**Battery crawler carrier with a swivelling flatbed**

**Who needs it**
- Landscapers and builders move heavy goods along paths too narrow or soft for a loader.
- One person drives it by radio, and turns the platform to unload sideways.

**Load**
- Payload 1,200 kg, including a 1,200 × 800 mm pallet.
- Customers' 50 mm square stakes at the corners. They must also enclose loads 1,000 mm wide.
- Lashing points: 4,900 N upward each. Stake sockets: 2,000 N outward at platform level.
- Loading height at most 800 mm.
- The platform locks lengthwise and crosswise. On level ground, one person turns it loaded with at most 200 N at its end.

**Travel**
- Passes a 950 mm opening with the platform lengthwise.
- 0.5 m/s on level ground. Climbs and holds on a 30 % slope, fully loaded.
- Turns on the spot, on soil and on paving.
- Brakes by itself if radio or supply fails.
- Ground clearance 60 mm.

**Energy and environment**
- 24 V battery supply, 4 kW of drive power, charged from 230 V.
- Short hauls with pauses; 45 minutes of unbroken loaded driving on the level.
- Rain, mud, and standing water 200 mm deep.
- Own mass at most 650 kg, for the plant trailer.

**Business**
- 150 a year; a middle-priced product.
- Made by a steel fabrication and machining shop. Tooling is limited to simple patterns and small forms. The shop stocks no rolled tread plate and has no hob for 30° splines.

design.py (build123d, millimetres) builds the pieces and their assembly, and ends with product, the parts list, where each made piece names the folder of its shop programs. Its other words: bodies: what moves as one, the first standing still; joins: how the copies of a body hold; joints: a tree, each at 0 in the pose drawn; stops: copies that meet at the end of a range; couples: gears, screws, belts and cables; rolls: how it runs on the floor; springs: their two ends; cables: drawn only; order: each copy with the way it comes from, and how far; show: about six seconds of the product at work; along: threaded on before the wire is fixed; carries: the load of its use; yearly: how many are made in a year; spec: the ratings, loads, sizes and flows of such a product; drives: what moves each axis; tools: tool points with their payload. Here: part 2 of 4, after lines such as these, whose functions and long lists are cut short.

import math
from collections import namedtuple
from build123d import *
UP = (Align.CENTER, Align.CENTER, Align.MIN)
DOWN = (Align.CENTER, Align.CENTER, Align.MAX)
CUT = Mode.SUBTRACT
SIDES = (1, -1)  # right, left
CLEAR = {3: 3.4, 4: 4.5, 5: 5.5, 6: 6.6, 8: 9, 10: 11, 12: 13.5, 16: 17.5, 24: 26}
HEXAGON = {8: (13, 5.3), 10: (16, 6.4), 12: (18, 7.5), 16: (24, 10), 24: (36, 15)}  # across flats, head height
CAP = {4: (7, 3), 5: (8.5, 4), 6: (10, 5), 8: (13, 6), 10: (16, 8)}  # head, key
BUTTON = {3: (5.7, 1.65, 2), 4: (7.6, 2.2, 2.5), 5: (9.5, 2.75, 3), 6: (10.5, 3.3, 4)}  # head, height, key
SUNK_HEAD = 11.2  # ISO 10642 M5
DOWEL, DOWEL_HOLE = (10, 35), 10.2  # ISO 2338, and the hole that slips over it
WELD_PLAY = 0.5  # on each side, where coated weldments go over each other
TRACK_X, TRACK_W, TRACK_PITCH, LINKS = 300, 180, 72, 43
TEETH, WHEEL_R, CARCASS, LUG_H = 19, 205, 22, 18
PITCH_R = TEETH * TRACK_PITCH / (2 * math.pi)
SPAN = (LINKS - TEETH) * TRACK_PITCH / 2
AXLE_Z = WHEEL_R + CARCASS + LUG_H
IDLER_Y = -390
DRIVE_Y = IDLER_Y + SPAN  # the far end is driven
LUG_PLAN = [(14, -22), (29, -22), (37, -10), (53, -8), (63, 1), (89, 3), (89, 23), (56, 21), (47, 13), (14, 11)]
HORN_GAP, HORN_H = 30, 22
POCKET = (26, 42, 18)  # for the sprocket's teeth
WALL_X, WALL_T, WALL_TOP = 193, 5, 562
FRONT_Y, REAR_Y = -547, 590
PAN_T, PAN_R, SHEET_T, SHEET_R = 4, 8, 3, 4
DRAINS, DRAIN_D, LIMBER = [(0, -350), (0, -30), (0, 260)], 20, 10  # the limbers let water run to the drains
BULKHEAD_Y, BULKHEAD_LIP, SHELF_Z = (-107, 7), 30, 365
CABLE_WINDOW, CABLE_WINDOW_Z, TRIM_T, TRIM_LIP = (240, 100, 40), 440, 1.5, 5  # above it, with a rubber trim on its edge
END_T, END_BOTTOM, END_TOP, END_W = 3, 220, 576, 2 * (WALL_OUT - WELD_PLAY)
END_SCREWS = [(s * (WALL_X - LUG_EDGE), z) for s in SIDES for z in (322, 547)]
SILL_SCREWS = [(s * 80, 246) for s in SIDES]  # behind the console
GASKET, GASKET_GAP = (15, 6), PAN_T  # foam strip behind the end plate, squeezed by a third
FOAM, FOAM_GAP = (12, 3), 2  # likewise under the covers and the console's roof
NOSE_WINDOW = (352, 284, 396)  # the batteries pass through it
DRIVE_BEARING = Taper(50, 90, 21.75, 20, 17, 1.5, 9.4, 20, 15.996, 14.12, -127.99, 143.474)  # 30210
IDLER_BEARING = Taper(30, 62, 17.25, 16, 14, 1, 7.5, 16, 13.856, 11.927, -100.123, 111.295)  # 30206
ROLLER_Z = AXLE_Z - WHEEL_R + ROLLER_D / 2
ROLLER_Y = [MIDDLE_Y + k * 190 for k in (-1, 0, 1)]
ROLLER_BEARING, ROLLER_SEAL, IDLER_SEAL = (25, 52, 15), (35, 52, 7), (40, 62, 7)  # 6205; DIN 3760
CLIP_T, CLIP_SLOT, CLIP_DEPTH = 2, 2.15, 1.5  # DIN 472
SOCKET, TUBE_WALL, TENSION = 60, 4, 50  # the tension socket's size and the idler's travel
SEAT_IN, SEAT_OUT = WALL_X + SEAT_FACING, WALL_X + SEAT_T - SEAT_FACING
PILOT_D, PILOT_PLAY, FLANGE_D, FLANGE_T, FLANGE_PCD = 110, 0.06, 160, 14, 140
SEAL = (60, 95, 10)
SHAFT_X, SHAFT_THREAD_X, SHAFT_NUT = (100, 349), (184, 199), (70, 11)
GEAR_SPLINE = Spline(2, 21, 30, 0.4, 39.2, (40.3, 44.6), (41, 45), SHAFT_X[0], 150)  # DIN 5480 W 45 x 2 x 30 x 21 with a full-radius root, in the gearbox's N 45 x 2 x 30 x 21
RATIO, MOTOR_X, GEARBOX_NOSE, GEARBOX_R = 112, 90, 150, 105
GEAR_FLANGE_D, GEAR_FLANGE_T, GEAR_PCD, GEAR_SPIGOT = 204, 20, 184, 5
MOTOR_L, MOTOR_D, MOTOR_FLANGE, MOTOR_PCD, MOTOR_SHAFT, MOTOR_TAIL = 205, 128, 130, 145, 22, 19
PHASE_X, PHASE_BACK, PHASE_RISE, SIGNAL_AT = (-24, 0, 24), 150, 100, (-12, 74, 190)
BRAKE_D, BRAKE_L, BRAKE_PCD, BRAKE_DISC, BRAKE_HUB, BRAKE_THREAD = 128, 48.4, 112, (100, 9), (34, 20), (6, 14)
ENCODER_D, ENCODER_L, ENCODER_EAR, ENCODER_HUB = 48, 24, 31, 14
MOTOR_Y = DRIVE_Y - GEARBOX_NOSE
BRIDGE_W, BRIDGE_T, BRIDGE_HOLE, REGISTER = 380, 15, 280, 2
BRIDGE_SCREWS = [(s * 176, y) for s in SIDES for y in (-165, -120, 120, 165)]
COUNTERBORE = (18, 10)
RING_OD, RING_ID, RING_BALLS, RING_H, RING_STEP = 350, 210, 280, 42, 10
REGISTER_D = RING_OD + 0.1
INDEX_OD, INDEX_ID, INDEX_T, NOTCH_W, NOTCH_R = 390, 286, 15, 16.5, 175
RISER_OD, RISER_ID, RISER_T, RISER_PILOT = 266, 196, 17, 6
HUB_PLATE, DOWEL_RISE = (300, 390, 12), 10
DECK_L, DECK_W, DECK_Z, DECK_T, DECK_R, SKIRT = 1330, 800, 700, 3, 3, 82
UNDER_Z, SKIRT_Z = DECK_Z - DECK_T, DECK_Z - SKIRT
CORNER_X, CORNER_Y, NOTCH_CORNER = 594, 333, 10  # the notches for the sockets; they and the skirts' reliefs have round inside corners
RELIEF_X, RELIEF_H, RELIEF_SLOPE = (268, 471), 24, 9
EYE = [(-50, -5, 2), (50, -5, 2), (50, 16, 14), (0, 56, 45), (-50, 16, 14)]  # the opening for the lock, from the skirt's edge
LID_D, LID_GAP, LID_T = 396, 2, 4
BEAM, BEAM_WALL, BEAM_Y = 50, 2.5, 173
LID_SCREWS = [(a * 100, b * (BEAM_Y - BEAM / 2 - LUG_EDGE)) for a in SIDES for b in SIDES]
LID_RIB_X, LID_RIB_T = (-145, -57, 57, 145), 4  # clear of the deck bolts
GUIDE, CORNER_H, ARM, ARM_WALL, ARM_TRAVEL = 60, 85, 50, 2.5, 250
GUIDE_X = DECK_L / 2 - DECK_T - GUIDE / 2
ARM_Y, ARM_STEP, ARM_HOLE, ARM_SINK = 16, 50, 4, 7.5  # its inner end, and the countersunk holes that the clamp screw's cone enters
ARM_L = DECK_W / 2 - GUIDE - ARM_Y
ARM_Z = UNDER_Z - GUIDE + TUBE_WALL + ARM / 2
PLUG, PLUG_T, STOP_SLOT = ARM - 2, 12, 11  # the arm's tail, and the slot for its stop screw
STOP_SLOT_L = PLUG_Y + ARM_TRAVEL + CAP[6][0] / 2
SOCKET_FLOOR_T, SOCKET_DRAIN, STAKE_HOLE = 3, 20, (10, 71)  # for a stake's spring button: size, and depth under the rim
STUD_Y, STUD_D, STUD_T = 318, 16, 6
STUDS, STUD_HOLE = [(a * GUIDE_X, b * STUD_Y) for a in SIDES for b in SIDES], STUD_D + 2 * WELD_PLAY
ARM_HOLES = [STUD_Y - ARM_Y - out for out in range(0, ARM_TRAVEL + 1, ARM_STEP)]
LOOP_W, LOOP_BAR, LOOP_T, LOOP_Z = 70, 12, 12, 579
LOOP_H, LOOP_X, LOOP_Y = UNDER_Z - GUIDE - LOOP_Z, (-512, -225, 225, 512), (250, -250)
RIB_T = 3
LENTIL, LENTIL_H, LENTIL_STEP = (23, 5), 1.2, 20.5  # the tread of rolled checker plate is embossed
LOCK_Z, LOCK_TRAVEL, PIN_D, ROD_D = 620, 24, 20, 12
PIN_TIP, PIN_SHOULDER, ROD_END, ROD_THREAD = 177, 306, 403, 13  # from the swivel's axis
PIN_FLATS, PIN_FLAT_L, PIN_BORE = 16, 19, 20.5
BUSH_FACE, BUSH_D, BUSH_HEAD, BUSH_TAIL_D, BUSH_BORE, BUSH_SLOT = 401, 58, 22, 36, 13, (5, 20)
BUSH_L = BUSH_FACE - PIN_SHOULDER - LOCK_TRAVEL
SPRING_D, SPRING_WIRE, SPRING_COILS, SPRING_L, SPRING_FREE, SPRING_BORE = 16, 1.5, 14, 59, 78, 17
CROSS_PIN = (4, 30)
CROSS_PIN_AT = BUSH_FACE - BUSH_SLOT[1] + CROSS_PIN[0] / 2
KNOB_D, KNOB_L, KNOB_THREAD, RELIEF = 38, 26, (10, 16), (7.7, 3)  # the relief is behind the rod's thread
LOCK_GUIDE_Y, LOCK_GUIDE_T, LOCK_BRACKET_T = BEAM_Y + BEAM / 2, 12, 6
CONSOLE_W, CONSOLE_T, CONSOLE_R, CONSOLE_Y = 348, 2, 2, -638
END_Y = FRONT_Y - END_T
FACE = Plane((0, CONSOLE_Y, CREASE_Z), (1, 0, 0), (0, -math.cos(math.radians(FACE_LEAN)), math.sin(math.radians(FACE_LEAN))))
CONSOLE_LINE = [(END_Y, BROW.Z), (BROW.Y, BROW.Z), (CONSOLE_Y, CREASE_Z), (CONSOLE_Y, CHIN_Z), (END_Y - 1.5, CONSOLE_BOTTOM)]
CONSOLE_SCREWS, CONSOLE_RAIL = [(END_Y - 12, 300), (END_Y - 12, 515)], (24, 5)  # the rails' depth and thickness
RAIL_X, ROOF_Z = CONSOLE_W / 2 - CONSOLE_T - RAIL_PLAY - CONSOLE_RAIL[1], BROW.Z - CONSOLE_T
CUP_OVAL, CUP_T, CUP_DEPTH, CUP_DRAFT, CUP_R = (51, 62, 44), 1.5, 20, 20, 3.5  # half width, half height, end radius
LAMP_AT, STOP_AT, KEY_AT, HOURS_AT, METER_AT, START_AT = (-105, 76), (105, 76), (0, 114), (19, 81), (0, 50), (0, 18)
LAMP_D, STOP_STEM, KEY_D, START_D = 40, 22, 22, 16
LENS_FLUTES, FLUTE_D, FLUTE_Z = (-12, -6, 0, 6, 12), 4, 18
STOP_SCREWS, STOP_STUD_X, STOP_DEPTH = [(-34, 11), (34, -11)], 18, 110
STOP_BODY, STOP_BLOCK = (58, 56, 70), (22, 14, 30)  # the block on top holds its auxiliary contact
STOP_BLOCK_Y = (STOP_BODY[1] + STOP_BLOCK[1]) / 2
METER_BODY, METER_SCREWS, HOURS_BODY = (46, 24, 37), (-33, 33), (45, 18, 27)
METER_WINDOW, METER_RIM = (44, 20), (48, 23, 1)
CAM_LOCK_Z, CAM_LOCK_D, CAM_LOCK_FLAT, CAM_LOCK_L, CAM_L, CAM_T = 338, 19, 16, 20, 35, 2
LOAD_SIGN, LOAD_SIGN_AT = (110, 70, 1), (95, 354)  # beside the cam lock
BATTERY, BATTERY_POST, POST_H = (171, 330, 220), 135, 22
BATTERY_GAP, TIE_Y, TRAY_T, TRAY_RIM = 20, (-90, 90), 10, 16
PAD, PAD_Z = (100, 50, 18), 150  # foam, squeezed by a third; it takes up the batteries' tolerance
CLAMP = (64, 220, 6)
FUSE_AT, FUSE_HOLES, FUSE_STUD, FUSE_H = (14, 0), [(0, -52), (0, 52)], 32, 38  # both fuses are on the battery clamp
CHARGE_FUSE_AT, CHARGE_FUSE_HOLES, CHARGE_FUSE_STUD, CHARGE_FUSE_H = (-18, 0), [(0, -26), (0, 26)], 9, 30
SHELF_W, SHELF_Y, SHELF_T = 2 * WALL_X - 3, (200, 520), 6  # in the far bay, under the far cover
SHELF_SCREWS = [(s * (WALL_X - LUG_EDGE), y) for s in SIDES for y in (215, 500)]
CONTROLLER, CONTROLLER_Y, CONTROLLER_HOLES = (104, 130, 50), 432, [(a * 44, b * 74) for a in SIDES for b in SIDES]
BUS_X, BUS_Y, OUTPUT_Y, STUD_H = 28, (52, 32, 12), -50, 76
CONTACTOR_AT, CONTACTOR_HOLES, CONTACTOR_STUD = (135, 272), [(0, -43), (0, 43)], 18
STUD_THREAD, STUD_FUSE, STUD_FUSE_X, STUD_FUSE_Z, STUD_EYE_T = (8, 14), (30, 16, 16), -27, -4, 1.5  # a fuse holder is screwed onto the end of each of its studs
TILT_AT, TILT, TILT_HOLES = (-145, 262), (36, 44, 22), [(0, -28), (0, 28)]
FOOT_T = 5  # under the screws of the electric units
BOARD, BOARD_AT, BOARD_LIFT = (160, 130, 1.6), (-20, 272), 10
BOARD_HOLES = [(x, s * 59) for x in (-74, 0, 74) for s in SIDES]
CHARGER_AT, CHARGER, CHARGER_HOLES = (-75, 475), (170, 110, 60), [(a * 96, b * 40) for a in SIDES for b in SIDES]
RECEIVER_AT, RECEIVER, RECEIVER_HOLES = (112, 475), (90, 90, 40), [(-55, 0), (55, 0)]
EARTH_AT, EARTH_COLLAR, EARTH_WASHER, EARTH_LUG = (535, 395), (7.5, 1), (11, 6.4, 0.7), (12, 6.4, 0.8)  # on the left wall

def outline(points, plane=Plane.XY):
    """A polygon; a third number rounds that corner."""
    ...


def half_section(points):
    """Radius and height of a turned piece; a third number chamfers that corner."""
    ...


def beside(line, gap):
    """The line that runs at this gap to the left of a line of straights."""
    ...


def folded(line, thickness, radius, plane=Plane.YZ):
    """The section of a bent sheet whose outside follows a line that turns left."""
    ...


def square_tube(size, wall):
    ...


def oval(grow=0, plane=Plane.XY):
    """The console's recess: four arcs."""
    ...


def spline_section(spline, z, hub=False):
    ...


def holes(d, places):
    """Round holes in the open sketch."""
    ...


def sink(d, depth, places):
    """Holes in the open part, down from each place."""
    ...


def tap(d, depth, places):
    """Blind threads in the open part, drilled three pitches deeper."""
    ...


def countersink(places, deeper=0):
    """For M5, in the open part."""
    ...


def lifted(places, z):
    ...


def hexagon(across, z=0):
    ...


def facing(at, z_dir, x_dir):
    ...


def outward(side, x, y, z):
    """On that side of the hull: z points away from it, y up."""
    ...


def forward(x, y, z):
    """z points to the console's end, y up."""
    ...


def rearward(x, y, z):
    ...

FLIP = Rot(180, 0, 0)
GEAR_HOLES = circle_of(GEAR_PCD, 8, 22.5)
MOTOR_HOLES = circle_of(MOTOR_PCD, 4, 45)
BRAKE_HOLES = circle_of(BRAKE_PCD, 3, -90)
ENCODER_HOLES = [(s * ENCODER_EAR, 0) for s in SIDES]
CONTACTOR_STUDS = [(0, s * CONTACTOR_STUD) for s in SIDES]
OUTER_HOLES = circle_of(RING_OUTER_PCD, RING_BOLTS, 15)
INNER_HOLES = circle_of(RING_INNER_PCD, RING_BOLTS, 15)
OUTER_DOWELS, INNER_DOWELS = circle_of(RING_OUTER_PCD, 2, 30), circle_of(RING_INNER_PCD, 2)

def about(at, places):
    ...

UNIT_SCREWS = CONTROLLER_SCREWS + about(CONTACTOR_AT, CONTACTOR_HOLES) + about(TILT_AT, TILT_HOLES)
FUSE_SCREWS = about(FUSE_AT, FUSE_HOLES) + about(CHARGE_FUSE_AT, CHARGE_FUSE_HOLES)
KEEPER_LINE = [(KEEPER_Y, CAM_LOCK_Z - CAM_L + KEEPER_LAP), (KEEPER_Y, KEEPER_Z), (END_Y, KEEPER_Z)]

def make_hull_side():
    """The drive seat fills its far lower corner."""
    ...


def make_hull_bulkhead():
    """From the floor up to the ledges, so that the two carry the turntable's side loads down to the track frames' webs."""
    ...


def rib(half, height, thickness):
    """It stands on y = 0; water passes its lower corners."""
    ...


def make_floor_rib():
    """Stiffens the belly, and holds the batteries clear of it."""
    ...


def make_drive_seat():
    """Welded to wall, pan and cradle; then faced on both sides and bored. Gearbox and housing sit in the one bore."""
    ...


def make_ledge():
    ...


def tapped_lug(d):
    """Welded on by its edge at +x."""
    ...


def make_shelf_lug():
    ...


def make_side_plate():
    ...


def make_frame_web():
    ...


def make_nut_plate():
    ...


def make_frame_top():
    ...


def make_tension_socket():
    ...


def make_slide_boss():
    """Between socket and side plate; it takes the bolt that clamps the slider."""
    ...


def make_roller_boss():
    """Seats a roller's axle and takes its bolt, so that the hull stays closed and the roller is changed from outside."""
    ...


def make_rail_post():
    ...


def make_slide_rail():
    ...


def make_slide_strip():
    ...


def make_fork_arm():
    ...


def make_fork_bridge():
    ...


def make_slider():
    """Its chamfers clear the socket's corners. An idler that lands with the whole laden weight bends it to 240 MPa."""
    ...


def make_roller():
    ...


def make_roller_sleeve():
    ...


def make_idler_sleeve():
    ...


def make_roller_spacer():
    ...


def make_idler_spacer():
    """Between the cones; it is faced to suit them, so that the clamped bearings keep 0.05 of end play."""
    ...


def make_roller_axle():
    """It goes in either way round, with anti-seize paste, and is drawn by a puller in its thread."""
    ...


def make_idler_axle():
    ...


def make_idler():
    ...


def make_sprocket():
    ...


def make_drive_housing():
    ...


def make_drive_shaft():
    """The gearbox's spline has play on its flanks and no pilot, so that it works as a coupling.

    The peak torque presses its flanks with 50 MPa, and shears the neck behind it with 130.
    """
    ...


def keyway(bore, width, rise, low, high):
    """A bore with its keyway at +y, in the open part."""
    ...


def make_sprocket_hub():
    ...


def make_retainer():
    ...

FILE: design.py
# ---------------------------------------------------------------- turntable and deck


def make_bridge():
    with BuildPart() as bridge:
        with BuildSketch():
            RectangleRounded(BRIDGE_W, BRIDGE_W, 6)
            holes(BRIDGE_HOLE, [(0, 0)])
            holes(12, OUTER_HOLES)
            holes(CLEAR[10], BRIDGE_SCREWS)
        extrude(amount=BRIDGE_T)
        sink(REGISTER_D, REGISTER, [(0, 0, BRIDGE_T)])
        sink(*COUNTERBORE, lifted(BRIDGE_SCREWS, BRIDGE_T))
    return bridge.part


def make_index_ring():
    with BuildPart() as ring:
        with BuildSketch():
            Circle(INDEX_OD / 2)
            holes(INDEX_ID, [(0, 0)])
            holes(CLEAR[12], OUTER_HOLES)
            holes(DOWEL[0], OUTER_DOWELS)
            with PolarLocations(NOTCH_R, 4):
                Rectangle(INDEX_OD / 2 - NOTCH_R, NOTCH_W, align=(Align.MIN, Align.CENTER), mode=CUT)
        extrude(amount=INDEX_T)
    return ring.part


def make_riser():
    bore, pilot, rim = RISER_ID / 2, RING_ID / 2 - 0.05, RISER_OD / 2
    with BuildPart() as riser:
        revolve(half_section([(bore, -RISER_PILOT), (pilot, -RISER_PILOT, 1), (pilot, 0), (rim, 0, 1), (rim, RISER_T, 1), (bore, RISER_T, 1)]), Axis.Z)
        sink(CLEAR[12], RISER_T, lifted(INNER_HOLES, RISER_T))
        sink(DOWEL[0], RISER_T, lifted(INNER_DOWELS, RISER_T))
    return riser.part


def make_hub_plate():
    """It closes the ring's bore against the rain that passes the lid."""
    with BuildPart() as plate:
        with BuildSketch():
            RectangleRounded(*HUB_PLATE[:2], 15)
            holes(CLEAR[12], INNER_HOLES)
            holes(DOWEL_HOLE, INNER_DOWELS)
        extrude(amount=HUB_PLATE[2])
    return plate.part


def make_deck_beam():
    with BuildPart() as beam:
        extrude(square_tube(BEAM, BEAM_WALL), GUIDE_X - GUIDE / 2, both=True)
    return beam.part


def make_lid_lug():
    return tapped_lug(5)


def make_lid_rib():
    """Stands on the hub plate between the beams, and carries the lid, which the whole rated load then bends to 60 MPa."""
    return rib(BEAM_Y - BEAM / 2, BEAM, LID_RIB_T)


def make_arm_guide():
    """One for each arm; two are butt-welded into the beam at each end of the deck."""
    with BuildPart() as guide:
        extrude(square_tube(GUIDE, TUBE_WALL), CORNER_Y)
        sink(8, TUBE_WALL, [facing((0, GUIDE / 2, STUD_Y), (0, 1, 0), (1, 0, 0))])
        with BuildSketch(Plane.XZ.offset(GUIDE / 2)):
            SlotOverall(2 * STOP_SLOT_L, STOP_SLOT, rotation=90)
        extrude(amount=-TUBE_WALL, mode=CUT)
    return guide.part


def make_clamp_boss():
    """Tapped as one with the guide's wall."""
    return sleeve(STUD_D, 8, STUD_T)


def make_deck_rib():
    half, depth = DECK_W / 2 - DECK_T, SKIRT - DECK_T
    with BuildPart() as rib:
        with BuildSketch():
            add(outline([(-half, 0, 6), (-half, -depth), (half, -depth), (half, 0, 6)]))
            with Locations(*[(s * BEAM_Y, 0) for s in SIDES]):
                RectangleRounded(BEAM + 0.4, 2 * BEAM, BEAM_WALL, mode=CUT)
        extrude(amount=RIB_T)
    return rib.part


def make_lashing_loop():
    with BuildPart() as loop:
        with BuildSketch():
            add(outline([(-LOOP_W / 2, LOOP_H), (-LOOP_W / 2, 0, 20), (LOOP_W / 2, 0, 20), (LOOP_W / 2, LOOP_H)]))
            with Locations((0, LOOP_BAR)):
                RectangleRounded(LOOP_W - 2 * LOOP_BAR, SKIRT_Z - LOOP_Z - LOOP_BAR + 4, 8, align=(Align.CENTER, Align.MIN), mode=CUT)
        extrude(amount=LOOP_T)
    return loop.part


def make_corner_socket():
    """For a 50 stake."""
    with BuildPart() as socket:
        extrude(square_tube(GUIDE, TUBE_WALL), -CORNER_H)
        sink(STAKE_HOLE[0], TUBE_WALL, [forward(0, -GUIDE / 2, -STAKE_HOLE[1])])
    return socket.part


def make_socket_floor():
    with BuildPart() as floor:
        with BuildSketch():
            RectangleRounded(*2 * [GUIDE - 2 * TUBE_WALL], TUBE_WALL)
            holes(SOCKET_DRAIN, [(0, 0)])
        extrude(amount=SOCKET_FLOOR_T)
    return floor.part


def make_corner_arm():
    places, cone = [facing((0, ARM / 2, z), (0, 1, 0), (1, 0, 0)) for z in ARM_HOLES], (ARM_SINK - ARM_HOLE) / 2
    with BuildPart() as arm:
        extrude(square_tube(ARM, ARM_WALL), ARM_L)
        sink(ARM_HOLE, ARM_WALL, places)
        with Locations(*places):
            Cone(ARM_HOLE / 2, ARM_SINK / 2, cone, align=DOWN, mode=CUT)
    return arm.part


PLUG_THREAD, PLUG_SEAT = (6, 12), facing((0, -PLUG / 2, PLUG_T / 2), (0, -1, 0), (1, 0, 0))


def make_arm_plug():
    """Carries the stop screw. It and its weld stay inside the arm's outline, which passes the least bore of the guide's tube, 50.6."""
    with BuildPart() as plug:
        with BuildSketch():
            RectangleRounded(PLUG, PLUG, TUBE_WALL)
        extrude(amount=PLUG_T)
        tap(*PLUG_THREAD, [PLUG_SEAT])
    return plug.part


def skirt_edge():
    """The lower edge of a long skirt from left to right: place along it, height above its lowest, and an inside corner's radius."""
    a, b = RELIEF_X
    half = [(a, 0), (a + RELIEF_SLOPE, RELIEF_H, NOTCH_CORNER), (b - RELIEF_SLOPE, RELIEF_H, NOTCH_CORNER), (b, 0), (CORNER_X, 0)]
    return [(-x, *rest) for x, *rest in half[::-1]] + half


def plain_deck_plate():
    """The deck's top with four skirts, before its tread; the top is at z = 0."""
    x, y = DECK_L / 2, DECK_W / 2
    with BuildPart() as deck:
        extrude(folded([(y, -SKIRT), (y, 0), (-y, 0), (-y, -SKIRT)], DECK_T, DECK_R), CORNER_X, both=True)
        extrude(folded([(x, -SKIRT), (x, 0), (-x, 0), (-x, -SKIRT)], DECK_T, DECK_R, Plane.XZ), CORNER_Y, both=True)
        fillet([deck.edges().sort_by_distance((a * CORNER_X, b * CORNER_Y, -DECK_T / 2))[0] for a in SIDES for b in SIDES], NOTCH_CORNER)
        below = -SKIRT - 1
        extrude(outline([(-CORNER_X, below), (CORNER_X, below), *[(u, h - SKIRT, *r) for u, h, *r in skirt_edge()[::-1]]], Plane.XZ), y, both=True, mode=CUT)
        extrude(outline([(u, h - SKIRT, r) for u, h, r in EYE], Plane.XZ), y, both=True, mode=CUT)
        sink(LID_D + 2 * LID_GAP, DECK_T, [(0, 0)])
        sink(STUD_HOLE, DECK_T, STUDS)
    return deck.part


def plain_lid():
    with BuildPart() as lid:
        with BuildSketch():
            Circle(LID_D / 2)
            holes(CLEAR[5], LID_SCREWS)
        extrude(amount=-LID_T)
        countersink(LID_SCREWS)
    return lid.part


def tread(columns, rows, keep):
    """Lentils (u, v, angle) on a diagonal grid; each row lies across its neighbours."""
    grid = [(i * LENTIL_STEP, j * LENTIL_STEP, 45 if j % 2 else -45) for j in rows for i in range(-columns, columns + 1) if (i + j) % 2 == 0]
    return [p for p in grid if keep(p[0], p[1])]


def clear_of(places, x, y):
    return all(math.dist(p, (x, y)) > 25 for p in places)


TOP_TREAD = tread(31, range(-18, 19), lambda x, y: math.hypot(x, y) > LID_D / 2 + 21.5 and (abs(x) < CORNER_X - 18 or abs(y) < CORNER_Y - 18) and clear_of(STUDS, x, y))
LID_TREAD = tread(9, range(-9, 10), lambda x, y: math.hypot(x, y) < LID_D / 2 - 21.5 and clear_of(LID_SCREWS, x, y))
SKIRT_ROW = -35  # the upper row on a skirt, under the deck's top
LONG_TREAD = tread(28, (0, -1), lambda u, v: abs(u) > 70 and (v == 0 or not RELIEF_X[0] - 18 < abs(u) < RELIEF_X[1] + 18))
SHORT_TREAD = tread(15, (0, -1), lambda u, v: True)


def embossed(plate, thickness, fields):
    """Raises lentils on a plate. fields: the plane of an outer face, and its lentils."""
    with BuildPart() as lentil:
        with BuildSketch():
            Rectangle(LENTIL[0] + 2 * LENTIL_H, LENTIL[1] + 2 * LENTIL_H)
        extrude(amount=LENTIL_H, taper=45)
    foot, *crown = lentil.faces().sort_by(Axis.Z)
    skin = []
    for face in plate.faces():
        places = [plane.location * Location((u, v, depth), angle) for plane, lentils in fields for depth in (0, -thickness) for u, v, angle in lentils
                  if all(abs(plane.to_local_coords(Vector(c)).Z - depth) < 0.01 for c in face.vertices())] if face.area > 10000 else []
        skin.append(Face(face.outer_wire(), [*face.inner_wires(), *[foot.outer_wire().moved(p) for p in places]]) if places else face)
        skin += [side.moved(p) for p in places for side in crown]
    return Solid(Shell(skin))


def make_deck_plate():
    skirts = [(Plane((0, s * DECK_W / 2, SKIRT_ROW), (-s, 0, 0), (0, s, 0)), LONG_TREAD) for s in SIDES]
    skirts += [(Plane((s * DECK_L / 2, 0, SKIRT_ROW), (0, s, 0), (s, 0, 0)), SHORT_TREAD) for s in SIDES]
    return embossed(plain_deck_plate(), DECK_T, [(Plane.XY, TOP_TREAD), *skirts])


def make_lid():
    return embossed(plain_lid(), LID_T, [(Plane.XY, LID_TREAD)])


# ---------------------------------------------------------------- deck lock; z is the distance from the swivel's axis


def hanger(width, lobe, bore, thickness):
    """A plate that hangs from the deck round the lock's axis."""
    top = UNDER_Z - LOCK_Z
    with BuildPart() as plate:
        with BuildSketch():
            add(outline([(-width / 2, top), (-width / 2, 0, 6), (0, -lobe, 30), (width / 2, 0, 6), (width / 2, top)]))
            holes(bore, [(0, 0)])
        extrude(amount=thickness)
    return plate.part


def make_lock_guide():
    return hanger(76, 32, PIN_BORE, LOCK_GUIDE_T)


def make_lock_bracket():
    return hanger(130, 34, BUSH_TAIL_D + 0.6, LOCK_BRACKET_T)


def make_lock_bush():
    bore, room, neck, tail = BUSH_BORE / 2, SPRING_BORE / 2, BUSH_FACE - BUSH_HEAD, BUSH_FACE - BUSH_L
    with BuildPart() as bush:
        revolve(half_section([(room, tail), (BUSH_TAIL_D / 2, tail, 1), (BUSH_TAIL_D / 2, neck), (BUSH_D / 2, neck), (BUSH_D / 2, BUSH_FACE, 3), (bore, BUSH_FACE), (bore, PIN_SHOULDER + SPRING_L), (room, PIN_SHOULDER + SPRING_L)]), Axis.Z)
        with Locations((0, 0, BUSH_FACE)):
            Box(BUSH_D, *BUSH_SLOT, align=DOWN, mode=CUT)  # the cross pin lies in it; twisted, it rests on the face
    return bush.part


def lock_pin_blank():
    end = ROD_END + ROD_THREAD
    with BuildPart() as pin:
        revolve(half_section([(0, PIN_TIP), (PIN_D / 2, PIN_TIP, 3), (PIN_D / 2, PIN_SHOULDER), (ROD_D / 2, PIN_SHOULDER), (ROD_D / 2, ROD_END),
                              (RELIEF[0] / 2, ROD_END), (RELIEF[0] / 2, ROD_END + RELIEF[1]), (5, ROD_END + RELIEF[1]), (5, end, 1), (0, end)]), Axis.Z)
    return pin.part


def make_lock_pin():
    """Its flats bear on the notch's sides; the cross pin keeps them upright."""
    with BuildPart() as pin:
        add(lock_pin_blank())
        with Locations(*[(s * (PIN_FLATS + PIN_D) / 2, 0, PIN_TIP) for s in SIDES]):
            Box(PIN_D, PIN_D, PIN_FLAT_L, align=UP, mode=CUT)
        sink(CROSS_PIN[0], ROD_D, [outward(1, ROD_D / 2, 0, CROSS_PIN_AT)])
    return pin.part


def make_lock_knob():
    with BuildPart() as knob:
        revolve(outline([(0, 0), (10, 0), (10, 9), (KNOB_D / 2, 9), (KNOB_D / 2, KNOB_L, 11), (0, KNOB_L)], Plane.XZ), Axis.Z)
        tap(*KNOB_THREAD, [FLIP])
    return knob.part


def make_lock_spring():
    return sleeve(SPRING_D, SPRING_D - 2 * SPRING_WIRE, SPRING_L)


# ---------------------------------------------------------------- console


def make_console_face():
    with BuildPart() as face:
        extrude(folded(CONSOLE_LINE, CONSOLE_T, CONSOLE_R), CONSOLE_W / 2, both=True)
        with BuildSketch(FACE):
            with Locations(LAMP_AT, STOP_AT):
                add(oval())
            for at, d in ((KEY_AT, KEY_D), (START_AT, START_D)):
                with Locations(at):
                    Circle(d / 2 + 0.15)
            for at, body in ((METER_AT, METER_BODY), (HOURS_AT, HOURS_BODY)):
                with Locations(at):
                    Rectangle(body[0] + 0.4, body[1] + 0.4)
            with Locations(*[(x, METER_AT[1]) for x in METER_SCREWS]):
                Circle(CLEAR[3] / 2)
        extrude(amount=-CONSOLE_T, mode=CUT)
        with BuildSketch(Plane(forward(0, CONSOLE_Y, CAM_LOCK_Z))):
            Circle(CAM_LOCK_D / 2 + 0.1)
            Rectangle(CAM_LOCK_FLAT + 0.2, 2 * CAM_LOCK_D, mode=Mode.INTERSECT)
        extrude(amount=-CONSOLE_T, mode=CUT)
    return face.part

def make_console_cheek():
    first, *corners, last = beside(CONSOLE_LINE, CONSOLE_T)
    (y0, z0), (y1, z1) = corners[-1], last
    with BuildPart() as cheek:
        with BuildSketch():
            add(outline([first, *[(*p, CONSOLE_R + 0.5) for p in corners], (END_Y, z0 + (z1 - z0) * (END_Y - y0) / (y1 - y0))]))
            holes(CLEAR[5], CONSOLE_SCREWS)
        extrude(amount=CONSOLE_T)
    return cheek.part


def make_console_rail():
    """It fills the console from roof to chin, so that the locked console can't be lifted."""
    (y0, z0), (y1, z1) = beside(CONSOLE_LINE, CONSOLE_T + 1)[-2:]
    front, top = END_Y - CONSOLE_RAIL[0], ROOF_Z - WELD_PLAY
    with BuildPart() as rail:
        with BuildSketch():
            add(outline([(END_Y, top), (front, top, 3), *[(y, z0 + (z1 - z0) * (y - y0) / (y1 - y0)) for y in (front, END_Y)]]))
            holes(5, CONSOLE_SCREWS)
        extrude(amount=CONSOLE_RAIL[1])
    return rail.part


def make_drip_rail():
    """Carries the seal under the console's roof, and leads rain past the window."""
    with BuildPart() as rail:
        Box(2 * RAIL_X, *CONSOLE_RAIL, align=UP)
    return rail.part


def make_keeper():
    """The cam lock's cam catches behind its lip."""
    with BuildPart() as keeper:
        extrude(folded(KEEPER_LINE, END_T, SHEET_R), 15, both=True)
    return keeper.part


def cup_form(wall, above=0):
    """A recess's room, grown by a wall; its mouth is at z = 0."""
    lean = math.radians(CUP_DRAFT)
    with BuildPart() as form:
        loft([oval(wall / math.cos(lean) + z * math.tan(lean), Plane.XY.offset(z)) for z in (CUP_T - CUP_DEPTH - wall, above)], ruled=True)
        fillet(form.edges().group_by(Axis.Z)[0], CUP_R + wall)
    return form.part


def cup(piercings):
    with BuildPart() as part:
        add(cup_form(CUP_T))
        add(cup_form(0, 1), mode=CUT)
        for at, d in piercings:
            sink(d, CUP_DEPTH, [at])
    return part.part


LAMP_PIERCINGS = [((0, 0), LAMP_D + 0.5)]
STOP_PIERCINGS = [((0, 0), STOP_STEM + 0.5), *[(at, CLEAR[5]) for at in STOP_SCREWS]]


def make_lamp_cup():
    return cup(LAMP_PIERCINGS)


def make_stop_cup():
    return cup(STOP_PIERCINGS)


# ---------------------------------------------------------------- made electrics and their mounts


def make_shelf():
    """Spreads the controllers' heat."""
    with BuildPart() as shelf:
        with BuildSketch():
            with Locations((0, sum(SHELF_Y) / 2)):
                RectangleRounded(SHELF_W, SHELF_Y[1] - SHELF_Y[0], 8)
            holes(CLEAR[6], SHELF_SCREWS)
            holes(4, UNIT_SCREWS)
            holes(3, about(BOARD_AT, BOARD_HOLES))
        extrude(amount=SHELF_T)
    return shelf.part


def make_battery_clamp():
    with BuildPart() as clamp:
        with BuildSketch():
            RectangleRounded(*CLAMP[:2], 8)
            holes(CLEAR[8], [(0, y) for y in TIE_Y])
            holes(4, FUSE_SCREWS)
        extrude(amount=CLAMP[2])
    return clamp.part


def make_interface_board():
    with BuildPart() as board:
        with BuildSketch():
            Rectangle(*BOARD[:2])
            holes(3.2, BOARD_HOLES)
        extrude(amount=BOARD[2])
    return board.part


# ---------------------------------------------------------------- standard parts


def sleeve(outside, bore, length):
    with BuildPart() as part:
        Cylinder(outside / 2, length, align=UP)
        Cylinder(bore / 2, length, align=UP, mode=CUT)
    return part.part


def hex_bolt(d, length):
    across, height = HEXAGON[d]
    with BuildPart() as bolt:
        revolve(half_section([(0, -length), (d / 2, -length, 0.6), (d / 2, 0), (0.58 * across, 0), (0.58 * across, height, 0.08 * across), (0, height)]), Axis.Z)
        extrude(hexagon(across, -length), length + height, mode=Mode.INTERSECT)
    return bolt.part


def socket_screw(profile, key):
    top = profile[-1][1]
    with BuildPart() as screw:
        revolve(half_section(profile), Axis.Z)
        extrude(hexagon(key, top), -0.55 * key, mode=CUT)
    return screw.part


def cap_screw(d, length, point=0.5, low_head=None):
    head, key = CAP[d]
    height, key = low_head or (d, key)
    return socket_screw([(0, -length), (d / 2, -length, point), (d / 2, 0), (head / 2, 0), (head / 2, height, d / 10), (0, height)], key)


def button_screw(d, length):
    head, height, key = BUTTON[d]
    return socket_screw([(0, -length), (d / 2, -length, 0.4), (d / 2, 0), (head / 2, 0), (head / 2, 0.15 * height), (0.42 * head, 0.6 * height), (0.62 * key, height), (0, height)], key)


def sunk_screw(length):
    return socket_screw([(0, -length), (2.5, -length, 0.5), (2.5, 2.5 - SUNK_HEAD / 2), (SUNK_HEAD / 2, 0), (0, 0)], 3)


def nut(d, across, height):
    with BuildPart() as part:
        extrude(hexagon(across), height)
        Cylinder(d / 2, height, align=UP, mode=CUT)
    return part.part


def rod(d, length, align=UP):
    with BuildPart() as part:
        Cylinder(d / 2, length, align=align)
        chamfer(part.edges().filter_by(GeomType.CIRCLE), d / 10)
    return part.part


def make_earth_stud():
    with BuildPart() as stud:
        Cylinder(EARTH_COLLAR[0] / 2, EARTH_COLLAR[1], align=UP)
        chamfer(stud.edges().group_by(Axis.Z)[-1], 0.25)
        Cylinder(2.67, 2, align=UP)  # the thread runs out here
        with Locations((0, 0, 2)):
            Cylinder(3, 18, align=UP)
        chamfer(stud.edges().group_by(Axis.Z)[-1], 0.6)
    return stud.part


def make_earth_lug():
    outside, _, thickness = EARTH_LUG
    with BuildPart() as lug:
        add(sleeve(*EARTH_LUG))
        with Locations((outside - 0.5, 0)):
            Box(outside + 1, 4, thickness, align=UP)
        with Locations((outside + 2, 0, 2)):
            Cylinder(2, 8, rotation=(0, 90, 0))
    return lug.part


def foam_strip(length):
    with BuildPart() as strip:
        Box(length, *FOAM, align=UP)
    return strip.part


def make_nose_seal():
    """Strip laid round the frame's window, and punched for the screws."""
    width, height, middle = NOSE_WINDOW
    with BuildPart() as seal:
        with BuildSketch():
            with Locations((0, middle)):
                Rectangle(width + 1 + 2 * GASKET[0], height + 1 + 2 * GASKET[0])
                Rectangle(width + 1, height + 1, mode=CUT)
            holes(CLEAR[6], END_SCREWS + SILL_SCREWS)
        extrude(amount=GASKET[1])
    return seal.part


def make_edge_trim():
    """A U-section, pushed onto the edge of a cable window; the sheet lies on z = 0."""
    def window(grow, z):
        width, height, corner = CABLE_WINDOW
        with BuildSketch(Plane.XY.offset(z)) as sketch:
            RectangleRounded(width + 2 * grow, height + 2 * grow, corner + grow)
        return sketch.sketch

    with BuildPart() as trim:
        extrude(window(0, 0), SHEET_T)
        for z in (-TRIM_T, SHEET_T):
            extrude(window(TRIM_LIP, z), TRIM_T)
        extrude(window(-TRIM_T, -TRIM_T), SHEET_T + 2 * TRIM_T, mode=CUT)
    return trim.part


def inner_ring(bore, outside, width):
    race = bore / 2 + 0.16 * (outside - bore)
    with BuildPart() as ring:
        revolve(half_section([(bore / 2, 0, 0.6), (race, 0), (race, width), (bore / 2, width, 0.6)]), Axis.Z)
    return ring.part


def outer_ring(bore, outside, width):
    """With its balls and seals."""
    return sleeve(outside, bore + 0.32 * (outside - bore) + 0.1, width)


def circlip(bore):
    groove = bore / 2 + CLIP_DEPTH
    with BuildPart() as clip:
        with BuildSketch():
            Circle(groove)
            with Locations((0, -1)):
                Circle(groove - 4, mode=CUT)
            with Locations((0, -groove + 3.6)):
                Rectangle(18, 5)
            Circle(groove, mode=Mode.INTERSECT)
            Rectangle(8, groove, align=(Align.CENTER, Align.MAX), mode=CUT)
            holes(2.5, [(s * 6.5, 4.2 - groove) for s in SIDES])
        extrude(amount=CLIP_T)
    return clip.part


def taper_cup(b):
    """Its back is at z = 0."""
    slope = math.tan(math.radians(b.angle))
    with BuildPart() as ring:
        Cylinder(b.outside / 2, b.cup_w, align=UP)
        fillet(ring.edges().filter_by(GeomType.CIRCLE).sort_by(Axis.Z)[0], b.corner)
        Cone(0.04 - b.apex * slope, 0.04 + (b.cup_w - b.apex) * slope, b.cup_w, align=UP, mode=CUT)
    return ring.part


def taper_cone(b):
    """With its rollers and cage, as it lies in the cup."""
    half = math.radians(b.angle - b.lean)  # the roller's own taper
    slope = math.tan(math.radians(b.lean) - half)
    long = 0.68 * b.cone_w
    low, high = b.width - 0.87 * b.cone_w, b.width - 0.19 * b.cone_w  # the raceway lies between two ribs
    r_low, r_high = (low - b.apex) * slope + 0.05, (high - b.apex) * slope + 0.05
    cage = (b.bore + b.outside) / 4 + 0.2 * b.roller
    flare = 0.41 * b.cone_w * math.tan(math.radians(b.lean))
    with BuildPart() as ring:
        with Locations((0, 0, (low + high) / 2)):
            Cone(cage - flare, cage + flare, 0.82 * b.cone_w)
            Cone(cage - flare - 0.12 * b.roller, cage + flare - 0.12 * b.roller, 0.82 * b.cone_w, mode=CUT)
        with Locations(*[Rot(0, 0, 360 * k / b.count) * Pos(0, 0, b.apex) * Rot(0, b.lean, 0) * Pos(0, 0, b.reach) for k in range(b.count)]):
            Cone((b.reach - long / 2) * math.tan(half), (b.reach + long / 2) * math.tan(half), long)
        with BuildSketch(Plane.XZ):
            Polygon((b.bore / 2, b.width - b.cone_w), (r_low + 0.12 * b.roller, b.width - b.cone_w), (r_low + 0.12 * b.roller, low), (r_low, low), (r_high, high),
                    (r_high + 0.35 * b.roller, high), (r_high + 0.35 * b.roller, b.width), (b.bore / 2, b.width), align=None)
        revolve(axis=Axis.Z)
        fillet(ring.edges().filter_by(GeomType.CIRCLE).group_by(Axis.Z)[-1].sort_by(SortBy.RADIUS)[0], b.corner)
    return ring.part


def lip_seal(shaft, outside, width):
    """Its back, with the dust lip, is at z = 0."""
    lip, rim = shaft / 2, outside / 2
    with BuildPart() as seal:
        revolve(half_section([(lip, 1), (lip + 2, 0), (rim, 0), (rim, width, 0.5), (rim - 2, width), (rim - 2, 2), (lip + 4, 2), (lip + 4, width - 1), (lip, width - 1.5), (lip + 1, 3)]), Axis.Z)
    return seal.part


def make_shaft_nut():
    with BuildPart() as part:
        add(sleeve(SHAFT_NUT[0], DRIVE_BEARING.bore, SHAFT_NUT[1]))
        with PolarLocations(SHAFT_NUT[0] / 2, 4):
            Box(5, 6, SHAFT_NUT[1], align=UP, mode=CUT)
    return part.part


def make_drain_valve():
    """Water from inside opens its slit; from outside it presses it shut."""
    r = DRAIN_D / 2
    with BuildPart() as valve:
        revolve(half_section([(0, 2), (r + 2.5, 2, 1), (r + 2.5, 0), (r, 0), (r, -PAN_T), (r + 1.5, -PAN_T), (r - 1, -PAN_T - 2), (r - 3, -PAN_T - 2), (r - 3, 0), (0, 0)]), Axis.Z)
        Box(DRAIN_D - 8, 0.2, 2, align=UP, mode=CUT)
    return valve.part


# ---------------------------------------------------------------- bought units


def on_track(run, radius):
    """A place on the track, this far along its cords from under the sprocket; z points outward."""
    wrap = math.pi * PITCH_R
    end, run = divmod(run % (LINKS * TRACK_PITCH), wrap + SPAN)
    bent = min(run, wrap)
    return Rot(180 * end, 0, 0) * Pos(0, SPAN / 2 - (run - bent), 0) * Rot(180 + math.degrees(bent / PITCH_R), 0, 0) * Pos(0, 0, radius - (0 < run < wrap))


def make_track():
    back = WHEEL_R + CARCASS
    with BuildPart() as lug:
        extrude(outline(LUG_PLAN, Plane.XY.offset(-3)), LUG_H + 3, taper=12)
        extrude(outline([(76, LUG_H), (TRACK_W / 2, 15), (TRACK_W / 2, LUG_H)], Plane.XZ), 30, both=True, mode=CUT)
    with BuildPart() as horn:
        loft([outline([(x0, -v), (x1, -v), (x1, v), (x0, v)], Plane.XY.offset(z)) for x0, x1, v, z in ((HORN_GAP / 2, 36, 17, 3), (HORN_GAP / 2 + 3, 30, 8, 2 - HORN_H))], ruled=True)
    links = [k * TRACK_PITCH for k in range(LINKS)]
    with BuildPart() as track:
        with BuildSketch(Plane.YZ):
            SlotCenterToCenter(SPAN, 2 * back)
            SlotCenterToCenter(SPAN, 2 * WHEEL_R, mode=CUT)
        extrude(amount=TRACK_W / 2, both=True)
        with Locations(*[on_track(run + TRACK_PITCH * (2 + s) / 4, back) * Rot(0, 0, 90 - 90 * s) for run in links for s in SIDES]):
            add(lug.part)
        with Locations(*[on_track(run + TRACK_PITCH / 2, WHEEL_R) * Rot(0, 0, turn) for run in links for turn in (0, 180)]):
            add(horn.part)
        with Locations(*[on_track(run + TRACK_PITCH / 2, back) for run in links]):
            Box(24, 28, 7)  # the rubber over each core bar
        with Locations(*[on_track(run, WHEEL_R + POCKET[2]) for run in links]):
            Box(POCKET[0], POCKET[1], POCKET[2] + 4, align=DOWN, mode=CUT)
    return track.part


GEAR_JOURNAL, GEAR_INPUT_D, GEAR_CASE_X = 65, 40, (20, 160)


def make_gearbox():
    """z is the distance from the hull's middle; the motor lies at -x."""
    low, high = GEAR_CASE_X
    with BuildPart() as case:
        shape = [(-GEARBOX_NOSE, -72), (-60, -GEARBOX_R, 60), (GEARBOX_R, -GEARBOX_R, 60), (GEARBOX_R, GEARBOX_R, 60), (-60, GEARBOX_R, 60), (-GEARBOX_NOSE, 72)]
        extrude(outline(shape, Plane.XY.offset(low)), high - low)
        with Locations((0, 0, high)):
            Cylinder(60, SEAT_IN - high, align=UP)
        with Locations((0, 0, SEAT_IN)):
            Cylinder(GEAR_FLANGE_D / 2, GEAR_FLANGE_T, align=DOWN)
            Cylinder((PILOT_D - PILOT_PLAY) / 2, GEAR_SPIGOT, align=UP)
        with Locations((0, 0, low + 14)):
            Cylinder(GEARBOX_R - 8, high - low - 28, align=UP, mode=CUT)
        sink(84, 27, [(0, 0, SEAT_IN + GEAR_SPIGOT)])  # room for the shaft nut
        sink(GEAR_JOURNAL + 0.1, SEAT_IN, [(0, 0, SEAT_IN)])
        sink(10, GEAR_FLANGE_T, lifted(GEAR_HOLES, SEAT_IN))
        sink(GEAR_INPUT_D + 0.1, 70, [GEAR_NOSE])
        sink(GEAR_INPUT_D + 12.1, 12.2, [GEAR_NOSE * Pos(0, 0, -23.9)])
        sink(95, 4, [GEAR_NOSE])
        tap(8, 20, [GEAR_NOSE * Pos(at) for at in MOTOR_HOLES])
    return case.part


GEAR_NOSE = outward(-1, GEARBOX_NOSE, 0, MOTOR_X)


def make_gearbox_output():
    """The hollow shaft with its wheel."""
    (low, high), r, bore, end = GEAR_CASE_X, GEAR_JOURNAL / 2, GEAR_SPLINE.hub[1] / 2, 168
    with BuildPart() as output:
        revolve(half_section([(0, low), (r, low), (r, low + 14.1), (r + 8, low + 14.1), (r + 8, 58), (90, 58), (90, MOTOR_X - 12), (r + 8, MOTOR_X - 12), (r + 8, high - 14.1), (r, high - 14.1), (r, end),
                              (bore + 1, end, 2), (bore + 1, GEAR_SPLINE.high + 3), (GEAR_SPLINE.hub[0] / 2 - 0.5, GEAR_SPLINE.high), (0, GEAR_SPLINE.high)]), Axis.Z)
        extrude(spline_section(GEAR_SPLINE, GEAR_SPLINE.low - 5, hub=True), end - GEAR_SPLINE.low, mode=CUT)
    return output.part


def make_gearbox_input():
    """The hollow input shaft with its pinion."""
    with BuildPart() as pinion:
        revolve(half_section([(0, -92), (11, -92), (11, -58), (GEAR_INPUT_D / 2, -58), (GEAR_INPUT_D / 2, -5), (0, -5)]), Axis.Z)
        with Locations((0, 0, -24)):
            Cylinder(GEAR_INPUT_D / 2 + 6, 12, align=DOWN)  # its bearing
        keyway(MOTOR_SHAFT, 6, 2.8, -48, -5)
    return pinion.part


def make_motor():
    """Case and stator; the flange is at z = 0 and the tail at +z."""
    with BuildPart() as motor:
        with BuildSketch():
            RectangleRounded(MOTOR_FLANGE, MOTOR_FLANGE, 10)
            holes(CLEAR[8], MOTOR_HOLES)
        extrude(amount=12)
        Cylinder(95 / 2 - 0.02, 3, align=DOWN)
        Cylinder(MOTOR_D / 2, MOTOR_L, align=UP)
        with Locations((0, MOTOR_D / 2, PHASE_BACK)):
            Box(76, 36, 50)  # terminal box
        with Locations(SIGNAL_AT):
            Box(14, 20, 14, align=(Align.CENTER, Align.MAX, Align.CENTER))  # socket for the Hall sensors and the thermistor
        with Locations(*[facing((x, PHASE_RISE, PHASE_BACK), (0, 1, 0), (1, 0, 0)) for x in PHASE_X]):
            Cylinder(6, 20, align=DOWN)
        sink(70, MOTOR_L - 40, [(0, 0, MOTOR_L - 20)])
        sink(MOTOR_SHAFT + 0.1, 25, [(0, 0, 21)])
        sink(MOTOR_TAIL + 0.1, 21, [(0, 0, MOTOR_L)])
        tap(*BRAKE_THREAD, lifted(BRAKE_HOLES, MOTOR_L))
    return motor.part


def make_motor_rotor():
    """With a key at each end."""
    shaft, tail, stub = (d / 2 - 0.005 for d in (MOTOR_SHAFT, MOTOR_TAIL, ENCODER_HUB))
    step, end = MOTOR_L + BRAKE_L - 2, MOTOR_L + BRAKE_L + ENCODER_L - 2
    with BuildPart() as rotor:
        revolve(half_section([(0, -45), (shaft, -45, 1), (shaft, 20.1), (34, 20.1), (34, MOTOR_L - 20.1), (tail, MOTOR_L - 20.1), (tail, step, 1), (stub, step), (stub, end, 1), (0, end)]), Axis.Z)
        with Locations((0, MOTOR_SHAFT / 2, -25)):
            Box(6, 5, 32)
        with Locations((0, MOTOR_TAIL / 2, MOTOR_L + 10)):
            Box(6, 5, 16)
    return rotor.part


def make_brake():
    """Coil body with its springs and armature plate."""
    with BuildPart() as brake:
        Cylinder(BRAKE_D / 2, BRAKE_L, align=UP)
        with Locations((-20, BRAKE_D / 2 - 6, 28)):
            Box(16, 24, 16)  # socket
        sink(BRAKE_DISC[0] + 2, BRAKE_DISC[1] + 0.2, [(0, 0, BRAKE_DISC[1] + 0.2)])
        sink(BRAKE_HUB[0] + 2, BRAKE_L, [(0, 0, BRAKE_L)])
        sink(BRAKE_THREAD[0] + 0.4, BRAKE_L, lifted(BRAKE_HOLES, BRAKE_L))
        tap(4, 10, lifted(ENCODER_HOLES, BRAKE_L))
    return brake.part


def make_brake_disc():
    with BuildPart() as disc:
        with Locations((0, 0, 0.1)):
            Cylinder(BRAKE_DISC[0] / 2, BRAKE_DISC[1], align=UP)
            Cylinder(BRAKE_HUB[0] / 2, BRAKE_HUB[1], align=UP)
        keyway(MOTOR_TAIL, 6, 2.8, 0, BRAKE_HUB[1] + 1)
    return disc.part


def make_encoder():
    with BuildPart() as encoder:
        with BuildSketch():
            SlotCenterToCenter(2 * ENCODER_EAR, 14)
            holes(CLEAR[4], ENCODER_HOLES)
        extrude(amount=FOOT_T)
        Cylinder(ENCODER_D / 2, ENCODER_L, align=UP)
        with Locations((12, ENCODER_D / 2, ENCODER_L / 2)):
            Box(12, 16, 12)  # socket
        sink(22.1, ENCODER_L, [(0, 0, ENCODER_L)])
        sink(38, 4, [(0, 0, 14)])
    return encoder.part


def make_encoder_disc():
    with BuildPart() as disc:
        revolve(half_section([(ENCODER_HUB / 2 - 0.005, 1), (11, 1), (11, 10.1), (18, 10.1), (18, 13.9), (11, 13.9), (11, ENCODER_L - 2), (ENCODER_HUB / 2 - 0.005, ENCODER_L - 2)]), Axis.Z)
    return disc.part


BALL_Z = (RING_H + RING_STEP) / 2


def make_slewing_outer_ring():
    with BuildPart() as ring:
        race = RING_BALLS / 2
        revolve(half_section([(race + 1, 0), (RING_OD / 2, 0, 1), (RING_OD / 2, RING_H, 1), (race + 1, RING_H), (race + 1, BALL_Z + 10), (race + 11, BALL_Z), (race + 1, BALL_Z - 10)]), Axis.Z)
        sink(CLEAR[12], RING_H, lifted(OUTER_HOLES, RING_H))
        sink(DOWEL_HOLE, DOWEL[1] - INDEX_T + 2, lifted(OUTER_DOWELS, RING_H))
    return ring.part


def make_slewing_inner_ring():
    """With its row of balls."""
    race, top = RING_BALLS / 2, RING_H + RING_STEP
    with BuildPart() as ring:
        revolve(half_section([(RING_ID / 2, RING_STEP, 1), (race - 1, RING_STEP), (race - 1, BALL_Z - 11.9), (race + 10.9, BALL_Z), (race - 1, BALL_Z + 11.9), (race - 1, top), (RING_ID / 2, top, 1)]), Axis.Z)
        sink(12, RING_H, lifted(INNER_HOLES, top))
        sink(DOWEL_HOLE, DOWEL[1] - RISER_T - DOWEL_RISE + 2, lifted(INNER_DOWELS, top))
    return ring.part


def boxed_unit(size, mounts, studs=(), stud_top=0):
    """An electric unit: a foot with screw holes, a case and its terminal studs."""
    reach = [max(size[k], 2 * max(abs(p[k]) for p in mounts) + 14) for k in (0, 1)]
    with BuildPart() as unit:
        with BuildSketch():
            RectangleRounded(*reach, 4)
            holes(CLEAR[4], mounts)
        extrude(amount=FOOT_T)
        with BuildSketch():
            RectangleRounded(*size[:2], 6)
        extrude(amount=size[2])
        chamfer(unit.edges().group_by(Axis.Z)[-1], 2)
        if studs:
            with Locations(*studs):
                Cylinder(7, stud_top, align=UP)
    return unit.part


def make_controller():
    return boxed_unit(CONTROLLER, CONTROLLER_HOLES, [(s * BUS_X, y) for s in SIDES for y in BUS_Y] + [(x, OUTPUT_Y) for x in PHASE_X], STUD_H)


def make_contactor():
    with BuildPart() as contactor:
        add(boxed_unit((50, 70, 58), CONTACTOR_HOLES, CONTACTOR_STUDS, STUD_H))
        tap(*STUD_THREAD, lifted(CONTACTOR_STUDS, STUD_H))
    return contactor.part


def make_stud_fuse():
    """Its eye lies on the power cable's lug, so that no thin lead is left unfused."""
    with BuildPart() as fuse:
        with BuildSketch():
            SlotCenterPoint((STUD_FUSE_X / 2, 0), (0, 0), 14)
            holes(STUD_THREAD[0] + 0.4, [(0, 0)])
        extrude(amount=STUD_EYE_T)
        with Locations((STUD_FUSE_X, 0, STUD_FUSE_Z)):
            Box(*STUD_FUSE)
        with Locations((STUD_FUSE_X, 0, STUD_FUSE_Z + STUD_FUSE[2] / 2)):
            Box(19, 5, 6, align=UP)  # the blade fuse's grip
    return fuse.part


def make_fuse():
    return boxed_unit((30, 90, 20), FUSE_HOLES, [(0, s * FUSE_STUD) for s in SIDES], FUSE_H)


def make_charge_fuse():
    return boxed_unit((18, 36, 20), CHARGE_FUSE_HOLES, [(0, s * CHARGE_FUSE_STUD) for s in SIDES], CHARGE_FUSE_H)


def make_tilt_sensor():
    return boxed_unit(TILT, TILT_HOLES)


def make_charger():
    return boxed_unit(CHARGER, CHARGER_HOLES)


def make_receiver():
    return boxed_unit(RECEIVER, RECEIVER_HOLES)


def make_battery():
    with BuildPart() as battery:
        with BuildSketch():
            RectangleRounded(*BATTERY[:2], 8)
        extrude(amount=BATTERY[2])
        with Locations(*[(0, s * BATTERY_POST, BATTERY[2]) for s in SIDES]):
            Cylinder(10, POST_H, align=UP)
    return battery.part


def make_battery_pad():
    with BuildPart() as pad:
        Box(*PAD, align=UP)
    return pad.part


def bushing(d, depth, head, height, bore=0, bore_depth=0):
    """A round fitting for one panel hole; its head bears on z = 0."""
    with BuildPart() as part:
        revolve(half_section([(0, -depth), (d / 2, -depth, 1), (d / 2, 0), (head / 2, 0), (head / 2, height, min(height / 3, 2)), (0, height)]), Axis.Z)
        if bore:
            sink(bore, bore_depth, [(0, 0, height)])
    return part.part


def make_lamp_lens():
    with BuildPart() as lens:
        revolve(outline([(0, 4), (20, 4), (20, 16, 9), (0, 18)], Plane.XZ), Axis.Z)
        with Locations(*[(0, y, FLUTE_Z) for y in LENS_FLUTES]):
            Cylinder(FLUTE_D / 2, LAMP_D, rotation=(0, 90, 0), mode=CUT)
    return lens.part


def make_start_cap():
    return rod(12.9, 5)


def make_key_plug():
    """The key switch's cylinder, with its key."""
    with BuildPart() as plug:
        with Locations((0, 0, 5)):
            Cylinder(9, 20, align=DOWN)
        extrude(outline([(-7, 5), (7, 5), (13, 13, 5), (13, 30, 9), (-13, 30, 9), (-13, 13, 5)], Plane.YZ), 4, both=True)
    return plug.part


def make_stop_switch():
    """Battery disconnect behind its recess, with two power studs, and a contact for the safety chain that its plunger forces open."""
    with BuildPart() as switch:
        with BuildSketch():
            SlotCenterPoint((0, 0), STOP_SCREWS[0], 18)
            holes(5, STOP_SCREWS)
        extrude(amount=-8)
        with BuildSketch():
            RectangleRounded(*STOP_BODY[:2], 8)
        extrude(amount=-STOP_BODY[2])
        with Locations((0, STOP_BLOCK_Y, -STOP_BODY[2])):
            Box(*STOP_BLOCK, align=UP)
        Cylinder(STOP_STEM / 2, 3, align=UP)
        with Locations(*[(s * STOP_STUD_X, 0) for s in SIDES]):
            Cylinder(7, STOP_DEPTH - CUP_DEPTH - CONSOLE_T, align=DOWN)
        sink(12.1, 43, [(0, 0, 3)])
    return switch.part


def make_stop_button():
    with BuildPart() as button:
        revolve(outline([(0, -34), (6, -34), (6, 9), (26, 9), (26, 14, 2), (23, 14), (23, 18, 1.5), (20, 18), (20, 27, 5), (0, 29)], Plane.XZ), Axis.Z)
    return button.part


def make_meter():
    with BuildPart() as meter:
        with BuildSketch():
            add(outline([(-43, 0, 10), (-33, -17, 8), (33, -17, 8), (43, 0, 10), (33, 17, 8), (-33, 17, 8)]))
            holes(CLEAR[3], [(x, 0) for x in METER_SCREWS])
        extrude(amount=4)
        Box(*METER_BODY, align=DOWN)
        with Locations((0, 0, 4)):
            Box(*METER_WINDOW, 2, align=DOWN, mode=CUT)
        with Locations((0, 0, 2)):
            Box(*METER_RIM, align=UP, mode=CUT)
    return meter.part


def make_meter_window():
    """Its rim lies under the bezel."""
    with BuildPart() as window:
        Box(*METER_WINDOW, 2.5, align=UP)
        Box(*METER_RIM, align=UP)
    return window.part


def make_hour_meter():
    with BuildPart() as meter:
        with BuildSketch():
            RectangleRounded(HOURS_BODY[0] + 9, HOURS_BODY[1] + 6, 2)
        extrude(amount=3)
        Box(*HOURS_BODY, align=DOWN)
    return meter.part


def make_hour_meter_clip():
    with BuildPart() as clip:
        Box(HOURS_BODY[0] + 8, HOURS_BODY[1] + 8, 5, align=DOWN)
        Box(*HOURS_BODY, align=DOWN, mode=CUT)
    return clip.part


def make_load_sign():
    """Its print, which isn't drawn: on slopes, load centred and at most 650 mm high with its pallet."""
    with BuildPart() as sign:
        with BuildSketch():
            RectangleRounded(*LOAD_SIGN[:2], 5)
        extrude(amount=LOAD_SIGN[2])
    return sign.part


def make_cam_lock_barrel():
    with BuildPart() as barrel:
        add(bushing(CAM_LOCK_D, CAM_LOCK_L - 0.1, 40, 4, 13.1, CAM_LOCK_L + 4))
        with Locations(*[(s * (CAM_LOCK_FLAT / 2 + 2), 0) for s in SIDES]):
            Box(4, CAM_LOCK_D, CAM_LOCK_L, align=DOWN, mode=CUT)
    return barrel.part


def make_cam_lock_plug():
    with BuildPart() as plug:
        revolve(half_section([(0, -CAM_LOCK_L), (6.5, -CAM_LOCK_L), (6.5, 4.1), (13, 4.1), (13, 7, 1), (0, 7)]), Axis.Z)
        with Locations((0, 0, 7)):
            Box(2.3, 8, 14, align=DOWN, mode=CUT)  # keyway
        with Locations((0, 0, -CAM_LOCK_L)):
            Box(6, 6, CAM_T, align=DOWN)  # drives the cam
        tap(4, 10, [along(-CAM_LOCK_L - CAM_T) * FLIP])
    return plug.part


def make_cam_lock_cam():
    with BuildPart() as cam:
        with BuildSketch():
            add(outline([(-8, 8, 7), (-8, -CAM_L, 3), (8, -CAM_L, 3), (8, 8, 7)]))
            Rectangle(6, 6, mode=CUT)
        extrude(amount=-CAM_T)
    return cam.part


# ---------------------------------------------------------------- places

CORNERS = [(a, b) for a in SIDES for b in SIDES]
BULKHEAD_PLACES = [Pos(0, y, 0) * Rot(0, 0, turn) for y, turn in zip(BULKHEAD_Y, (0, 180))]
ARM_PLUGS = [(forward, rearward)[b > 0](a * GUIDE_X, b * (ARM_Y - PLUG_T), ARM_Z) for a, b in CORNERS]
ROLLERS = [outward(s, TRACK_X, y, ROLLER_Z) for s in SIDES for y in ROLLER_Y]
IDLERS = [outward(s, TRACK_X, IDLER_Y, AXLE_Z) for s in SIDES]
DRIVES = [outward(s, 0, DRIVE_Y, AXLE_Z) for s in SIDES]
MOTORS = [forward(s * MOTOR_X, MOTOR_Y, AXLE_Z) for s in SIDES]
LOCK = forward(0, 0, LOCK_Z)
DOOR = forward(0, CONSOLE_Y, CAM_LOCK_Z)
FAR_WALL = forward(0, REAR_Y - PAN_T, 0)
EARTH = outward(1, -WALL_X, *EARTH_AT)


def along(z):
    return Pos(0, 0, z)


def both_ends(places, z):
    """At each end of a wheel, facing out."""
    return [p * turn * along(z) for p in places for turn in (Pos(), FLIP)]


def crosswise(side, y, thickness):
    """A plate across a track frame, from y rearward; x points away from the hull."""
    return (forward(TRACK_X, y + thickness, AXLE_Z), rearward(-TRACK_X, y, AXLE_Z))[side < 0]


if __name__ == "__main__":
    hull_side, bulkhead, floor_rib, drive_seat, ledge, shelf_lug = make_hull_side(), make_hull_bulkhead(), make_floor_rib(), make_drive_seat(), make_ledge(), make_shelf_lug()

    side_plate, frame_web, nut_plate, frame_top, edge_trim = make_side_plate(), make_frame_web(), make_nut_plate(), make_frame_top(), make_edge_trim()
    tension_socket, slide_boss, rail_post, slide_rail, slide_strip = make_tension_socket(), make_slide_boss(), make_rail_post(), make_slide_rail(), make_slide_strip()
    fork_arm, fork_bridge, slider, sprocket, track = make_fork_arm(), make_fork_bridge(), make_slider(), make_sprocket(), make_track()
    roller, roller_axle, roller_spacer, roller_sleeve, roller_boss = make_roller(), make_roller_axle(), make_roller_spacer(), make_roller_sleeve(), make_roller_boss()
    roller_inner, roller_outer, roller_clip, roller_seal = inner_ring(*ROLLER_BEARING), outer_ring(*ROLLER_BEARING), circlip(ROLLER_BEARING[1]), lip_seal(*ROLLER_SEAL)
    idler, idler_axle, idler_spacer, idler_sleeve = make_idler(), make_idler_axle(), make_idler_spacer(), make_idler_sleeve()
    idler_cone, idler_cup, idler_clip, idler_seal = taper_cone(IDLER_BEARING), taper_cup(IDLER_BEARING), circlip(IDLER_BEARING.outside), lip_seal(*IDLER_SEAL)
    housing, shaft, hub, retainer = make_drive_housing(), make_drive_shaft(), make_sprocket_hub(), make_retainer()
    drive_cup, drive_cone, shaft_seal, shaft_nut = taper_cup(DRIVE_BEARING), taper_cone(DRIVE_BEARING), lip_seal(*SEAL), make_shaft_nut()
    gearbox, gear_output, gear_input, motor, rotor = make_gearbox(), make_gearbox_output(), make_gearbox_input(), make_motor(), make_motor_rotor()
    brake, brake_disc, encoder, encoder_disc = make_brake(), make_brake_disc(), make_encoder(), make_encoder_disc()
    beam, guide, deck_rib, loop, lid_rib, lid_lug = make_deck_beam(), make_arm_guide(), make_deck_rib(), make_lashing_loop(), make_lid_rib(), make_lid_lug()
